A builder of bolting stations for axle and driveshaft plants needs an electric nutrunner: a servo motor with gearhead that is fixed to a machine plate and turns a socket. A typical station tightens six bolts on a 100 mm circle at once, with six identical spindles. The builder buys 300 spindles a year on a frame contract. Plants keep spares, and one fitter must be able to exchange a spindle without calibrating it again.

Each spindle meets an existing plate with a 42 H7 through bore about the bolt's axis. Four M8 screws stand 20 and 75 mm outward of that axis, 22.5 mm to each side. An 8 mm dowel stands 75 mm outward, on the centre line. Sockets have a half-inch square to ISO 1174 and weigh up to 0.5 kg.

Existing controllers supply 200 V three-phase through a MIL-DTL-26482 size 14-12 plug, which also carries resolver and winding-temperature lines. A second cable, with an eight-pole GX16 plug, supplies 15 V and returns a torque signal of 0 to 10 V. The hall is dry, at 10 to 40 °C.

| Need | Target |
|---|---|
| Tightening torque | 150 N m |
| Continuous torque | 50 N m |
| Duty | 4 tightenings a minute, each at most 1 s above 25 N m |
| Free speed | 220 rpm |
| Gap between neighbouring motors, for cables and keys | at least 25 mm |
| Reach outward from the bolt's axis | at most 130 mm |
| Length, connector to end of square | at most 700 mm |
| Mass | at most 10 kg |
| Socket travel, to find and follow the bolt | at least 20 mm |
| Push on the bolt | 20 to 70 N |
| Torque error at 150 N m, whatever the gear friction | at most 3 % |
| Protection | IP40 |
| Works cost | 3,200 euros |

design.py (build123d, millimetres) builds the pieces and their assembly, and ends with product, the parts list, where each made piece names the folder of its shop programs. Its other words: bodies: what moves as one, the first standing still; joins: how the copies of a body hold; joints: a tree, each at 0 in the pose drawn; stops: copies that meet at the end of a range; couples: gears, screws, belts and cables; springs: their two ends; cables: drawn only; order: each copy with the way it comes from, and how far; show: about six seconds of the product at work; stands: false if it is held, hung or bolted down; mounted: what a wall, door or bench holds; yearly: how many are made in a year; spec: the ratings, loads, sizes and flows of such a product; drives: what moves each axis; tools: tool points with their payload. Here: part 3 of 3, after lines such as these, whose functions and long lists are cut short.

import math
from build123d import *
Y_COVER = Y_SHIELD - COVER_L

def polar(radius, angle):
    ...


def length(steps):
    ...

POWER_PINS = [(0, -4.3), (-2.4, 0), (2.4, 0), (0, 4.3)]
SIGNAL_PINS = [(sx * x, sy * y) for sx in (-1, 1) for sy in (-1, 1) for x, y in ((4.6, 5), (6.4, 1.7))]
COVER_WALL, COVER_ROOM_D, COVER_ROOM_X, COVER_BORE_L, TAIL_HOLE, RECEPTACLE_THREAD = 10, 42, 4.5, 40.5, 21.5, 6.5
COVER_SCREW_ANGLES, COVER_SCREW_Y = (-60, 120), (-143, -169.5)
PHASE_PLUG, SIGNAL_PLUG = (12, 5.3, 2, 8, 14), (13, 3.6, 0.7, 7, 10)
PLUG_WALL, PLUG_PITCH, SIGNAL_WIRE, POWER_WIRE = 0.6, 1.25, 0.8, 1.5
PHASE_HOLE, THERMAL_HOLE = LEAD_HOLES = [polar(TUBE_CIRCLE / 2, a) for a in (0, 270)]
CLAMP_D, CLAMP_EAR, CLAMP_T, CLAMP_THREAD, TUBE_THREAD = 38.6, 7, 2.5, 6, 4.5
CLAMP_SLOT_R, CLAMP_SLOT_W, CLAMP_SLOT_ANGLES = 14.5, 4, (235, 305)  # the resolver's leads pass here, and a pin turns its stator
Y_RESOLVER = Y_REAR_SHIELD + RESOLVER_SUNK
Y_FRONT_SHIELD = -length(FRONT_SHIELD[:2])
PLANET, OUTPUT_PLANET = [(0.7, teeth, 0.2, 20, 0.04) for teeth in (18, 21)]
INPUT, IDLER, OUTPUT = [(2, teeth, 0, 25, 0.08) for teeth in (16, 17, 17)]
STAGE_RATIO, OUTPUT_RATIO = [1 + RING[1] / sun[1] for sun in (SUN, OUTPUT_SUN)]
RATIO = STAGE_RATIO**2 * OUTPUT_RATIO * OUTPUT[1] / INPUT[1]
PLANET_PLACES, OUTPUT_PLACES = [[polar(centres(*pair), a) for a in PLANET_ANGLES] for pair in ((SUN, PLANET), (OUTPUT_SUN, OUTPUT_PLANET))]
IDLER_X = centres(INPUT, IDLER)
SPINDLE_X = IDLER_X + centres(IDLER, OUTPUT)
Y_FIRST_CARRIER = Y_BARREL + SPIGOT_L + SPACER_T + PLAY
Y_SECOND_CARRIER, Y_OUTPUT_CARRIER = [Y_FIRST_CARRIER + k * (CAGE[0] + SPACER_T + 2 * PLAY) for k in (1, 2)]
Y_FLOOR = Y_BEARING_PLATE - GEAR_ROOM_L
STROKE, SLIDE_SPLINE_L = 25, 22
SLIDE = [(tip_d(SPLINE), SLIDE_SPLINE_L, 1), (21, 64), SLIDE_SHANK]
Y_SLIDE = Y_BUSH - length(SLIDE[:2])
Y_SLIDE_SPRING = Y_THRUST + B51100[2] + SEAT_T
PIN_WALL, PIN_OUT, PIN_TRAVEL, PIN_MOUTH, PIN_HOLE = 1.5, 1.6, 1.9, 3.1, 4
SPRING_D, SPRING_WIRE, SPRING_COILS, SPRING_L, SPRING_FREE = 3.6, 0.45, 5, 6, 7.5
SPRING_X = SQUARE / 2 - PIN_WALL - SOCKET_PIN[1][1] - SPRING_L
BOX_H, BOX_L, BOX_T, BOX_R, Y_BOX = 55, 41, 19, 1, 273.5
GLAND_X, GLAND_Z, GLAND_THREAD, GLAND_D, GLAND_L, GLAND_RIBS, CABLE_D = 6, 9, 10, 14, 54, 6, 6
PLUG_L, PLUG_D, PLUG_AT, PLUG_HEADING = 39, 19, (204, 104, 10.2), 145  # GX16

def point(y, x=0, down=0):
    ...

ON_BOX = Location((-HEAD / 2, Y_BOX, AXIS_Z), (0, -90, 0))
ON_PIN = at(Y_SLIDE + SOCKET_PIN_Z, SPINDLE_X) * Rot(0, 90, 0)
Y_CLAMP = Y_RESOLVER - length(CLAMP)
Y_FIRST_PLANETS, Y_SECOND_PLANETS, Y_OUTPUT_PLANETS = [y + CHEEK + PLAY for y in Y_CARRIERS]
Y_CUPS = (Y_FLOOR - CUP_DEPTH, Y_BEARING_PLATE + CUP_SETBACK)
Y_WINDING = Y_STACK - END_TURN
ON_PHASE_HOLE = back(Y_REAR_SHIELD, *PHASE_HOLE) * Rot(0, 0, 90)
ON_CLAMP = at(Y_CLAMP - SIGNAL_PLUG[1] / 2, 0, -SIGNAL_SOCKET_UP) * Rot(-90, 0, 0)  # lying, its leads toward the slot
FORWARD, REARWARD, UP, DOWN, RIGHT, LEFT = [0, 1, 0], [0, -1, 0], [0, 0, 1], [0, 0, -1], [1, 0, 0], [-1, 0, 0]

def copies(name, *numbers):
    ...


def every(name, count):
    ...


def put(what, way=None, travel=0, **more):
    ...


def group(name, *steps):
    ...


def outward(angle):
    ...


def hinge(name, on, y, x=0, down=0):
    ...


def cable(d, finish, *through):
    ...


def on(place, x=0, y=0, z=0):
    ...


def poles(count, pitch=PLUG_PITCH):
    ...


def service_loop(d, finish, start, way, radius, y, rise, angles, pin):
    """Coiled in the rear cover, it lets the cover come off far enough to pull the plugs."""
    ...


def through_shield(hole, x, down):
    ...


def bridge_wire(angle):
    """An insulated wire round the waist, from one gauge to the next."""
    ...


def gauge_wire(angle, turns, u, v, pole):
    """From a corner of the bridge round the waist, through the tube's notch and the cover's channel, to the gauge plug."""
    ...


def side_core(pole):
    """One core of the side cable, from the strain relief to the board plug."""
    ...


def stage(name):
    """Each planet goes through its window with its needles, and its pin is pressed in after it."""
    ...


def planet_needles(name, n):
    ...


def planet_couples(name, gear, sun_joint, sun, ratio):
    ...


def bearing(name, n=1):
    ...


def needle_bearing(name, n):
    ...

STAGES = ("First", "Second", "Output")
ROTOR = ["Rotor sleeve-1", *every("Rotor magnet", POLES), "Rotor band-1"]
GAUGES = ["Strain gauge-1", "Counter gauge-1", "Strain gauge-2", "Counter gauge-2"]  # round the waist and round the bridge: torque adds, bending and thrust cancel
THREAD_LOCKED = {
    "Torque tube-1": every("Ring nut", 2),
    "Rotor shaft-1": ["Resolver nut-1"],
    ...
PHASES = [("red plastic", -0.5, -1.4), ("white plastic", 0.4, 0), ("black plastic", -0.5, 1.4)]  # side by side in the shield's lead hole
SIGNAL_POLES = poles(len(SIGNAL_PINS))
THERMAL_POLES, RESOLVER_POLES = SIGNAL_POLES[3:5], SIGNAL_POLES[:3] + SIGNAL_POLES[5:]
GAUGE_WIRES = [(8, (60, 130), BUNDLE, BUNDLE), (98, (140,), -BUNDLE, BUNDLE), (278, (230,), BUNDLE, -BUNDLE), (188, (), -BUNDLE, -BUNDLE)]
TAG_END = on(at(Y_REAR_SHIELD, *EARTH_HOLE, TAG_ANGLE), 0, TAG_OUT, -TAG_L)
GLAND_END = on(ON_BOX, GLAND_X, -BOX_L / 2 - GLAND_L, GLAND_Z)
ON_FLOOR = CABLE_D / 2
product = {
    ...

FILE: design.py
    "bodies": {
        "frame": ["Offset housing-1"],
        "spindle": ["Spindle-1", "Spring seat-1", "Slide spring-1", "Thrust bearing balls-1", "Thrust bearing race-1", *every("Spindle bearing needles", 2)],
        "slide": ["Sliding drive-1", "Socket pin plug-1", "Socket spring-1"],
        "socket pin": ["Socket pin-1"],
        "idler": ["Idler gear-1", *copies("Gear bearing needles", 2, 4)],
        "output carrier": ["Output carrier-1", *every("Output planet pin", 3), "Input gear-1", *copies("Gear bearing needles", 1, 3)],
        **{f"{name.lower()} carrier": [f"{name} carrier-1", *every(f"{name} planet pin", 3)] for name in STAGES[:2]},
        **{f"{name.lower()} planet {n}": [f"{name} planet-{n}", *planet_needles(name, n)] for name in STAGES for n in (1, 2, 3)},
        "rotor": ["Rotor shaft-1", "Rotor key-1", *ROTOR, *every("Motor bearing inner", 2), "First sun-1", "Sun pin-1", "Resolver rotor-1", "Resolver nut-1"],
    },
    "joins": [
        ["Stator core-1", "Motor case-1", "press"],
        ["Thermal switch-1", "Stator winding-1", "glue"],
        ["Rotor sleeve-1", "Rotor shaft-1", "glue"],
        ["Sleeve-1", "Torque tube-1", "glue"],
        *[[gauge, "Torque tube-1", "glue"] for gauge in GAUGES],
        *[[copy, "Rear shield-1", "glue"] for copy in (*every("Lead sleeving", 2), "Phase socket-1")],
        ["Signal socket-1", "Resolver clamp-1", "glue"],
        *[[copy, "Preamplifier board-1", "solder"] for copy in ("Board socket-1", "Gauge socket-1")],
        *[[copy, into, "glue"] for into, locked in THREAD_LOCKED.items() for copy in locked],
        # The gear housings' joints take a bead of liquid gasket, and the gauge wires' channel is potted with silicone; neither is drawn
        *[[inner, "Rotor shaft-1", "press"] for inner in every("Motor bearing inner", 2)],
        ["Sun pin-1", "Rotor shaft-1", "press"],
        ["Motor bearing outer-1", "Front shield-1", "press"],
        ["Motor seal-1", "Front shield-1", "press"],
        ["Block dowel-1", "Adapter block-1", "press"],
        *[[pin, f"{name} carrier-1", "press"] for name in STAGES for pin in every(f"{name} planet pin", 3)],
        *[[cup, "Offset housing-1", "press"] for cup in (*copies("Gear bearing cup", 1, 2), "Spindle bearing cup-1")],
        *[[cup, "Bearing plate-1", "press"] for cup in (*copies("Gear bearing cup", 3, 4), "Spindle bearing cup-2")],
        *[[pin, "Offset housing-1", "press"] for pin in (*every("Cover dowel", 2), "Barrel dowel-1")],
        ["Socket pin plug-1", "Sliding drive-1", "press"],
        ["Nose bush-1", "Torque tube-1", "press"],
        ["Spindle seal-1", "Torque tube-1", "press"],
        ["Lead grommet-1", "Side box-1", "press"],
    ],
    "joints": [
        hinge("spindle", "frame", Y_FLOOR, SPINDLE_X),
        {"name": "slide", "type": "slide", "on": "spindle", "moves": "slide", "at": point(Y_SLIDE, SPINDLE_X), "axis": REARWARD, "range": [0, STROKE]},
        hinge("idler", "frame", Y_FLOOR, IDLER_X),
        hinge("output carrier", "frame", Y_CUPS[0]),
        hinge("second carrier", "frame", Y_SECOND_CARRIER),
        hinge("first carrier", "frame", Y_FIRST_CARRIER),
        *[hinge(f"output planet {n}", "output carrier", Y_OUTPUT_PLANETS, *p) for n, p in enumerate(OUTPUT_PLACES, 1)],
        *[hinge(f"second planet {n}", "second carrier", Y_SECOND_PLANETS, *p) for n, p in enumerate(PLANET_PLACES, 1)],
        *[hinge(f"first planet {n}", "first carrier", Y_FIRST_PLANETS, *p) for n, p in enumerate(PLANET_PLACES, 1)],
        hinge("rotor", "frame", Y_FRONT_SHIELD),
        {"name": "socket pin", "type": "slide", "on": "slide", "moves": "socket pin", "at": on(ON_PIN), "axis": LEFT, "range": [0, PIN_TRAVEL]},
    ],

    "stops": [
        {"joint": "slide", "at": 0, "between": ["Sliding drive-1", "Nose bush-1"]},
        {"joint": "slide", "at": STROKE, "between": ["Sliding drive-1", "Spring seat-1"]},
        {"joint": "socket pin", "at": 0, "between": ["Socket pin-1", "Sliding drive-1"]},
        {"joint": "socket pin", "at": PIN_TRAVEL, "between": ["Socket pin-1", "Socket pin plug-1"]},
    ],
    "springs": [
        {"copy": "Slide spring-1", "from": ["spindle", point(Y_SLIDE_SPRING, SPINDLE_X)], "to": ["slide", point(Y_SLIDE, SPINDLE_X)]},
        {"copy": "Socket spring-1", "from": ["slide", on(ON_PIN, z=SPRING_X)], "to": ["socket pin", on(ON_PIN, z=SPRING_X + SPRING_L)]},
    ],
    "couples": [
        {"follows": "idler", "drive": "spindle", "ratio": -OUTPUT[1] / IDLER[1], "between": ["Idler gear-1", "Spindle-1"]},
        {"follows": "output carrier", "drive": "idler", "ratio": -IDLER[1] / INPUT[1], "between": ["Input gear-1", "Idler gear-1"]},
        *planet_couples("Output", OUTPUT_PLANET, "second carrier", "Second carrier-1", OUTPUT_RATIO),
        *planet_couples("Second", PLANET, "first carrier", "First carrier-1", STAGE_RATIO),
        *planet_couples("First", PLANET, "rotor", "First sun-1", STAGE_RATIO),
    ],
    # 1.45 and 5 N m at 9000 rpm, through 40.8:1 at 85%: 150 N m takes 87% of the motor's peak
    "drives": [{"joint": "spindle", "by": ["Stator core-1", "Rotor sleeve-1"], "rated": 50, "peak": 170, "speed": int(9000 * 6 / RATIO), "brake": False}],
    "tools": [{"on": "Sliding drive-1", "at": point(Y_SLIDE + length(SLIDE), SPINDLE_X), "payload_kg": 0.5}],
    # The controller stands in its own cabinet; its emergency stop removes the motor's torque on two channels.
    # 200 V three-phase, 4.2 A rated, 12.5 A at 150 N m, 14.4 A peak: servo drive - power contacts - phase plug - winding.
    # The drive fuses the phases. The fourth power contact is earth: tag - rear shield - bond screw - case - stator, shrunk into the bare bore.
    # The clamped joint faces, threads and seats of all housings are masked in anodising, so each is earthed through its neighbour.
    # 7 V, 50 mA: drive's resolver input - six signal contacts - signal plug - resolver (excitation, sine, cosine).
    # 15 V, 5 mA: drive's thermal input - two signal contacts - signal plug - thermal switch.
    # 15 V, 50 mA: controller's current-limited output - plug - side cable - board plug J1; the board's 10 V, 29 mA - gauge plug J2 - bridge.
    "cables": [
        *[cable(POWER_WIRE, colour, (point(Y_WINDING, PHASE_HOLE[0] - 0.3 + x, down), REARWARD), *through_shield(PHASE_HOLE, x, down)) for colour, x, down in PHASES],
        *[service_loop(POWER_WIRE, colour, on(ON_PHASE_HOLE, pole, 0, PHASE_PLUG[4]), REARWARD, radius, Y_COVER + COVER_WALL + 1.5, 3.5, (45, 120, 195, 265), pin) for (colour, *_), pole, radius, pin in zip(PHASES, poles(3, 3.5), (17.2, 15.6, 14), POWER_PINS)],
        service_loop(POWER_WIRE, "green plastic", TAG_END, REARWARD, 19, Y_COVER + COVER_WALL + 7, 2, (100, 170, 240, 320), POWER_PINS[3]),
        *[cable(SIGNAL_WIRE, "blue plastic", (point(Y_WINDING - 2.5, pole, THERMAL_HOLE[1] + 0.5), REARWARD), *through_shield(THERMAL_HOLE, pole, 0.5)[1:], (point(Y_CLAMP - 2, pole, THERMAL_HOLE[1] + 4.5), DOWN), (on(ON_CLAMP, pole), DOWN)) for pole in THERMAL_POLES],
        *[cable(SIGNAL_WIRE, "yellow plastic", *[(point(y, pole, -CLAMP_SLOT_R), REARWARD) for y in (Y_RESOLVER, Y_CLAMP + CLAMP_T)], (on(ON_CLAMP, pole), DOWN)) for pole in RESOLVER_POLES],
        *[service_loop(SIGNAL_WIRE, "grey plastic", on(ON_CLAMP, pole, 0, SIGNAL_PLUG[4]), DOWN, 11.5 + k % 2, Y_CLAMP - 4.5 - k // 2, 0, (55, -30, -115, -200), pin) for k, (pole, pin) in enumerate(zip(SIGNAL_POLES, SIGNAL_PINS))],
        *[bridge_wire(90 * k) for k in range(4)],
        *[gauge_wire(*wire, pole) for wire, pole in zip(GAUGE_WIRES, poles(4))],
        *[side_core(pole) for pole in poles(8)],
        cable(
            CABLE_D, "black rubber",
            (on(ON_BOX, GLAND_X, -BOX_L / 2 + 2, GLAND_Z), REARWARD),
            (GLAND_END, REARWARD),
            ((-35, 156, 33), (0.2, -0.86, -0.47)),
            ((-18, 128, 9), (0.72, -0.5, -0.48)),
            ((15, 140, ON_FLOOR), (0.58, 0.81, 0)),
            ((42, 187, ON_FLOOR), (0.66, 0.75, 0)),
            ((79, 198, ON_FLOOR), (0.88, -0.48, 0)),
            ((130, 153, ON_FLOOR), (0.55, -0.83, 0)),
            ((136, 99, ON_FLOOR), (-0.3, -0.95, 0)),
            ((108, 37, 6), (-0.35, -0.92, 0.18)),
            ((111, -10, 27), (0.6, -0.62, 0.5)),
            ((150, -2, 39), (0.68, 0.73, -0.05)),
            ((202, 82, 20), (0.42, 0.86, -0.3)),
            (PLUG_AT, (*polar(1, PLUG_HEADING), 0)),
        ),
    ],
    "order": [
        put("Offset housing-1"),
        put(every("Grease plug", 2), REARWARD, 15),
        put(["Thrust bearing seat-1", "Thrust bearing balls-1", "Thrust bearing race-1"], FORWARD, 100),
        *[put(needle_bearing("Gear", n), FORWARD, 108) for n in (1, 2)],
        put(needle_bearing("Spindle", 1), FORWARD, 108),
        put("Spring seat-1", FORWARD, 112),
        group("bearing plate", put("Bearing plate-1"), *[put(needle_bearing("Gear", n), REARWARD, 24) for n in (3, 4)], put(needle_bearing("Spindle", 2), REARWARD, 24)),
        group(
            "gear set",  # built in a nest, so that each washer rides on its journal
            put("Idler gear-1"),
            put("Input gear-1", LEFT, 10),
            put("Spindle-1", RIGHT, 10),
            put([*copies("Gear washer", 1, 2), "Spindle washer-1"], REARWARD, 55),
            put([*copies("Gear washer", 3, 4), "Spindle washer-2"], FORWARD, 25),
            put("@bearing plate", FORWARD, 25),
        ),
        put("@gear set", FORWARD, 135),
        put("Slide spring-1", FORWARD, 108),
        put(every("Cover dowel", 2), FORWARD, 12),
        put("Sliding drive-1", FORWARD, 40),
        group(
            "transducer",
            put("Torque tube-1"),
            *[put(gauge, outward(90 * k), 10) for k, gauge in enumerate(GAUGES)],
            put("Nose bush-1", REARWARD, 82),
            put("Spindle seal-1", FORWARD, 6),
            put("Sleeve O-ring-1", FORWARD, 25),
            put("Offset cover-1", REARWARD, 22),
            put("Ring nut-1", REARWARD, 12),  # 60 N m: each ring nut clamps its plate to the tube's collar with 11 kN
        ),
        put("@transducer", FORWARD, 128),
        put(every("Offset screw", 6), FORWARD, 25),
        put(copies("Offset screw", 7, 8), FORWARD, 25),
        put("Sleeve-1", FORWARD, 110),
        put("Mounting plate-1", FORWARD, 64),
        put("Ring nut-2", FORWARD, 54),
        put("Socket pin-1", LEFT, 16),
        put("Socket spring-1", LEFT, 12),
        put("Socket pin plug-1", LEFT, 6),
        put("Barrel dowel-1", REARWARD, 10),
        put("Gear barrel-1", REARWARD, 10),
        *[put(f"{name}-{k + 1}", path=[[0, -25, 0], [15 * v for v in outward(45 + 90 * k)]]) for k in range(4) for name in ("Barrel lock washer", "Barrel screw")],  # a long straight bit passes the lugs
        put("Carrier spacer-4", REARWARD, 112),
        *[step for k, travel in ((2, 120), (1, 100), (0, 60)) for step in (stage(STAGES[k]), put(f"@{STAGES[k]} stage", REARWARD, travel), put(f"Carrier spacer-{k + 1}", REARWARD, travel))],
        group("adapter", put("Adapter block-1"), put("Block dowel-1", FORWARD, 8)),
        put("@adapter", REARWARD, 10),
        put(every("Block lock washer", 4), REARWARD, 15),
        put(every("Block screw", 4), REARWARD, 60),
        group(
            "motor",
            put("Front shield-1"),
            put("Motor seal-1", FORWARD, 10),
            group(
                "rotor",
                put("Rotor shaft-1"),
                put("Rotor key-1", RIGHT, 8),
                put(ROTOR, REARWARD, 165),
                put(bearing("Motor bearing"), FORWARD, 40),
                put(bearing("Motor bearing", 2), REARWARD, 56),
            ),
            put("@rotor", REARWARD, 40),  # into the shield, warmed to 80 C
            group("stator", put("Motor case-1"), put(["Stator core-1", "Stator winding-1"], REARWARD, 130), put("Thermal switch-1", REARWARD, 12)),  # the case at 200 C
            put("@stator", REARWARD, 185),
            put("Wave washer-1", REARWARD, 48),
            put("Rear shield-1", REARWARD, 58),
            put(every("Lead sleeving", 2), REARWARD, 50),
            put(every("Tie lock washer", 4), REARWARD, 45),
            put(every("Tie bolt", 4), REARWARD, 145),
            put("Bond washer-1", REARWARD, 45),
            put("Bond screw-1", REARWARD, 55),
            put(["Resolver stator-1", "Resolver rotor-1"], REARWARD, 28),
            put("Resolver nut-1", REARWARD, 12),
            put("Resolver clamp-1", REARWARD, 14),
            put(every("Clamp screw", 3), REARWARD, 10),  # 200 N each, once the resolver is aligned to the magnets
            put("Phase socket-1", REARWARD, 10),
            put("Signal socket-1", REARWARD, 10),
            put("First sun-1", FORWARD, 18),
            put("Sun pin-1", RIGHT, 15),
        ),
        put("@motor", REARWARD, 80),
        put(every("Motor lock washer", 4), REARWARD, 10),
        put(every("Motor screw", 4), REARWARD, 20),
        group(
            "wired cover",
            put("Rear cover-1"),
            put("Receptacle gasket-1", REARWARD, 10),
            put(["Receptacle shell-1", "Receptacle insert-1", *every("Power contact", 4), *every("Signal contact", 8)], REARWARD, 15),
            put(every("Receptacle screw", 4), REARWARD, 22),
        ),
        put("Earth tag-1", REARWARD, 10),  # the cover's leads reach it and both sockets while the cover is still off
        put("Earth lock washer-1", REARWARD, 12),
        put("Earth screw-1", REARWARD, 15),
        put("Phase plug-1", REARWARD, 10),
        put("Signal plug-1", DOWN, 8),
        put("@wired cover", REARWARD, 55),
        *[put(copies("Rear cover screw", 2 * k + 1, 2 * k + 2), outward(a), 10) for k, a in enumerate(COVER_SCREW_ANGLES)],
        group("box", put("Side box-1"), put("Strain relief-1", REARWARD, 8), put("Lead grommet-1", LEFT, 20), put("Box O-ring-1", RIGHT, 5)),
        put("@box", LEFT, 10),
        put(every("Box screw", 2), LEFT, 28),
        group("board", put("Preamplifier board-1"), put(["Board socket-1", "Gauge socket-1"], LEFT, 5)),
        put("@board", LEFT, 18),
        put(every("Board screw", 2), LEFT, 20),
        put(["Board plug-1", "Gauge plug-1"], LEFT, 15),  # then the bridge is trimmed to zero
        put("Box lid-1", LEFT, 10),
        put(copies("Lid screw", 1, 2), DOWN, 8),
        put(copies("Lid screw", 3, 4), UP, 8),
        put("Cable plug-1", UP, 20),
        put("Plug bag-1", in_place="tied"),
    ],
    # A tightening cycle: the socket lands on the bolt, turns until it drops over the hexagon, follows the bolt down, tightens, and backs off.
    "show": [
        {"move": {"slide": 22}, "seconds": 0.7},
        {"move": {"spindle": -60}, "seconds": 0.5},
        {"move": {"slide": 14}, "seconds": 0.2},
        {"move": {"spindle": 1020, "slide": 8.8}, "seconds": 2.2, "steady": True},
        {"move": {"spindle": 1110, "slide": 8.3}, "seconds": 1.4},
        {"move": {"spindle": 1080, "slide": 0}, "seconds": 1},
    ],
    "stands": False,
    "mounted": ["Mounting plate-1"],  # four M8 of class 10.9, from a machine plate with a 42 H7 bore for the pilot and an 8 mm dowel
    "spec": {
        "grams": 8600,
        "volts": 200,
        "ip": 40,
        "loads": [{"joint": "spindle", "newton_metres": 150}],
    },
}
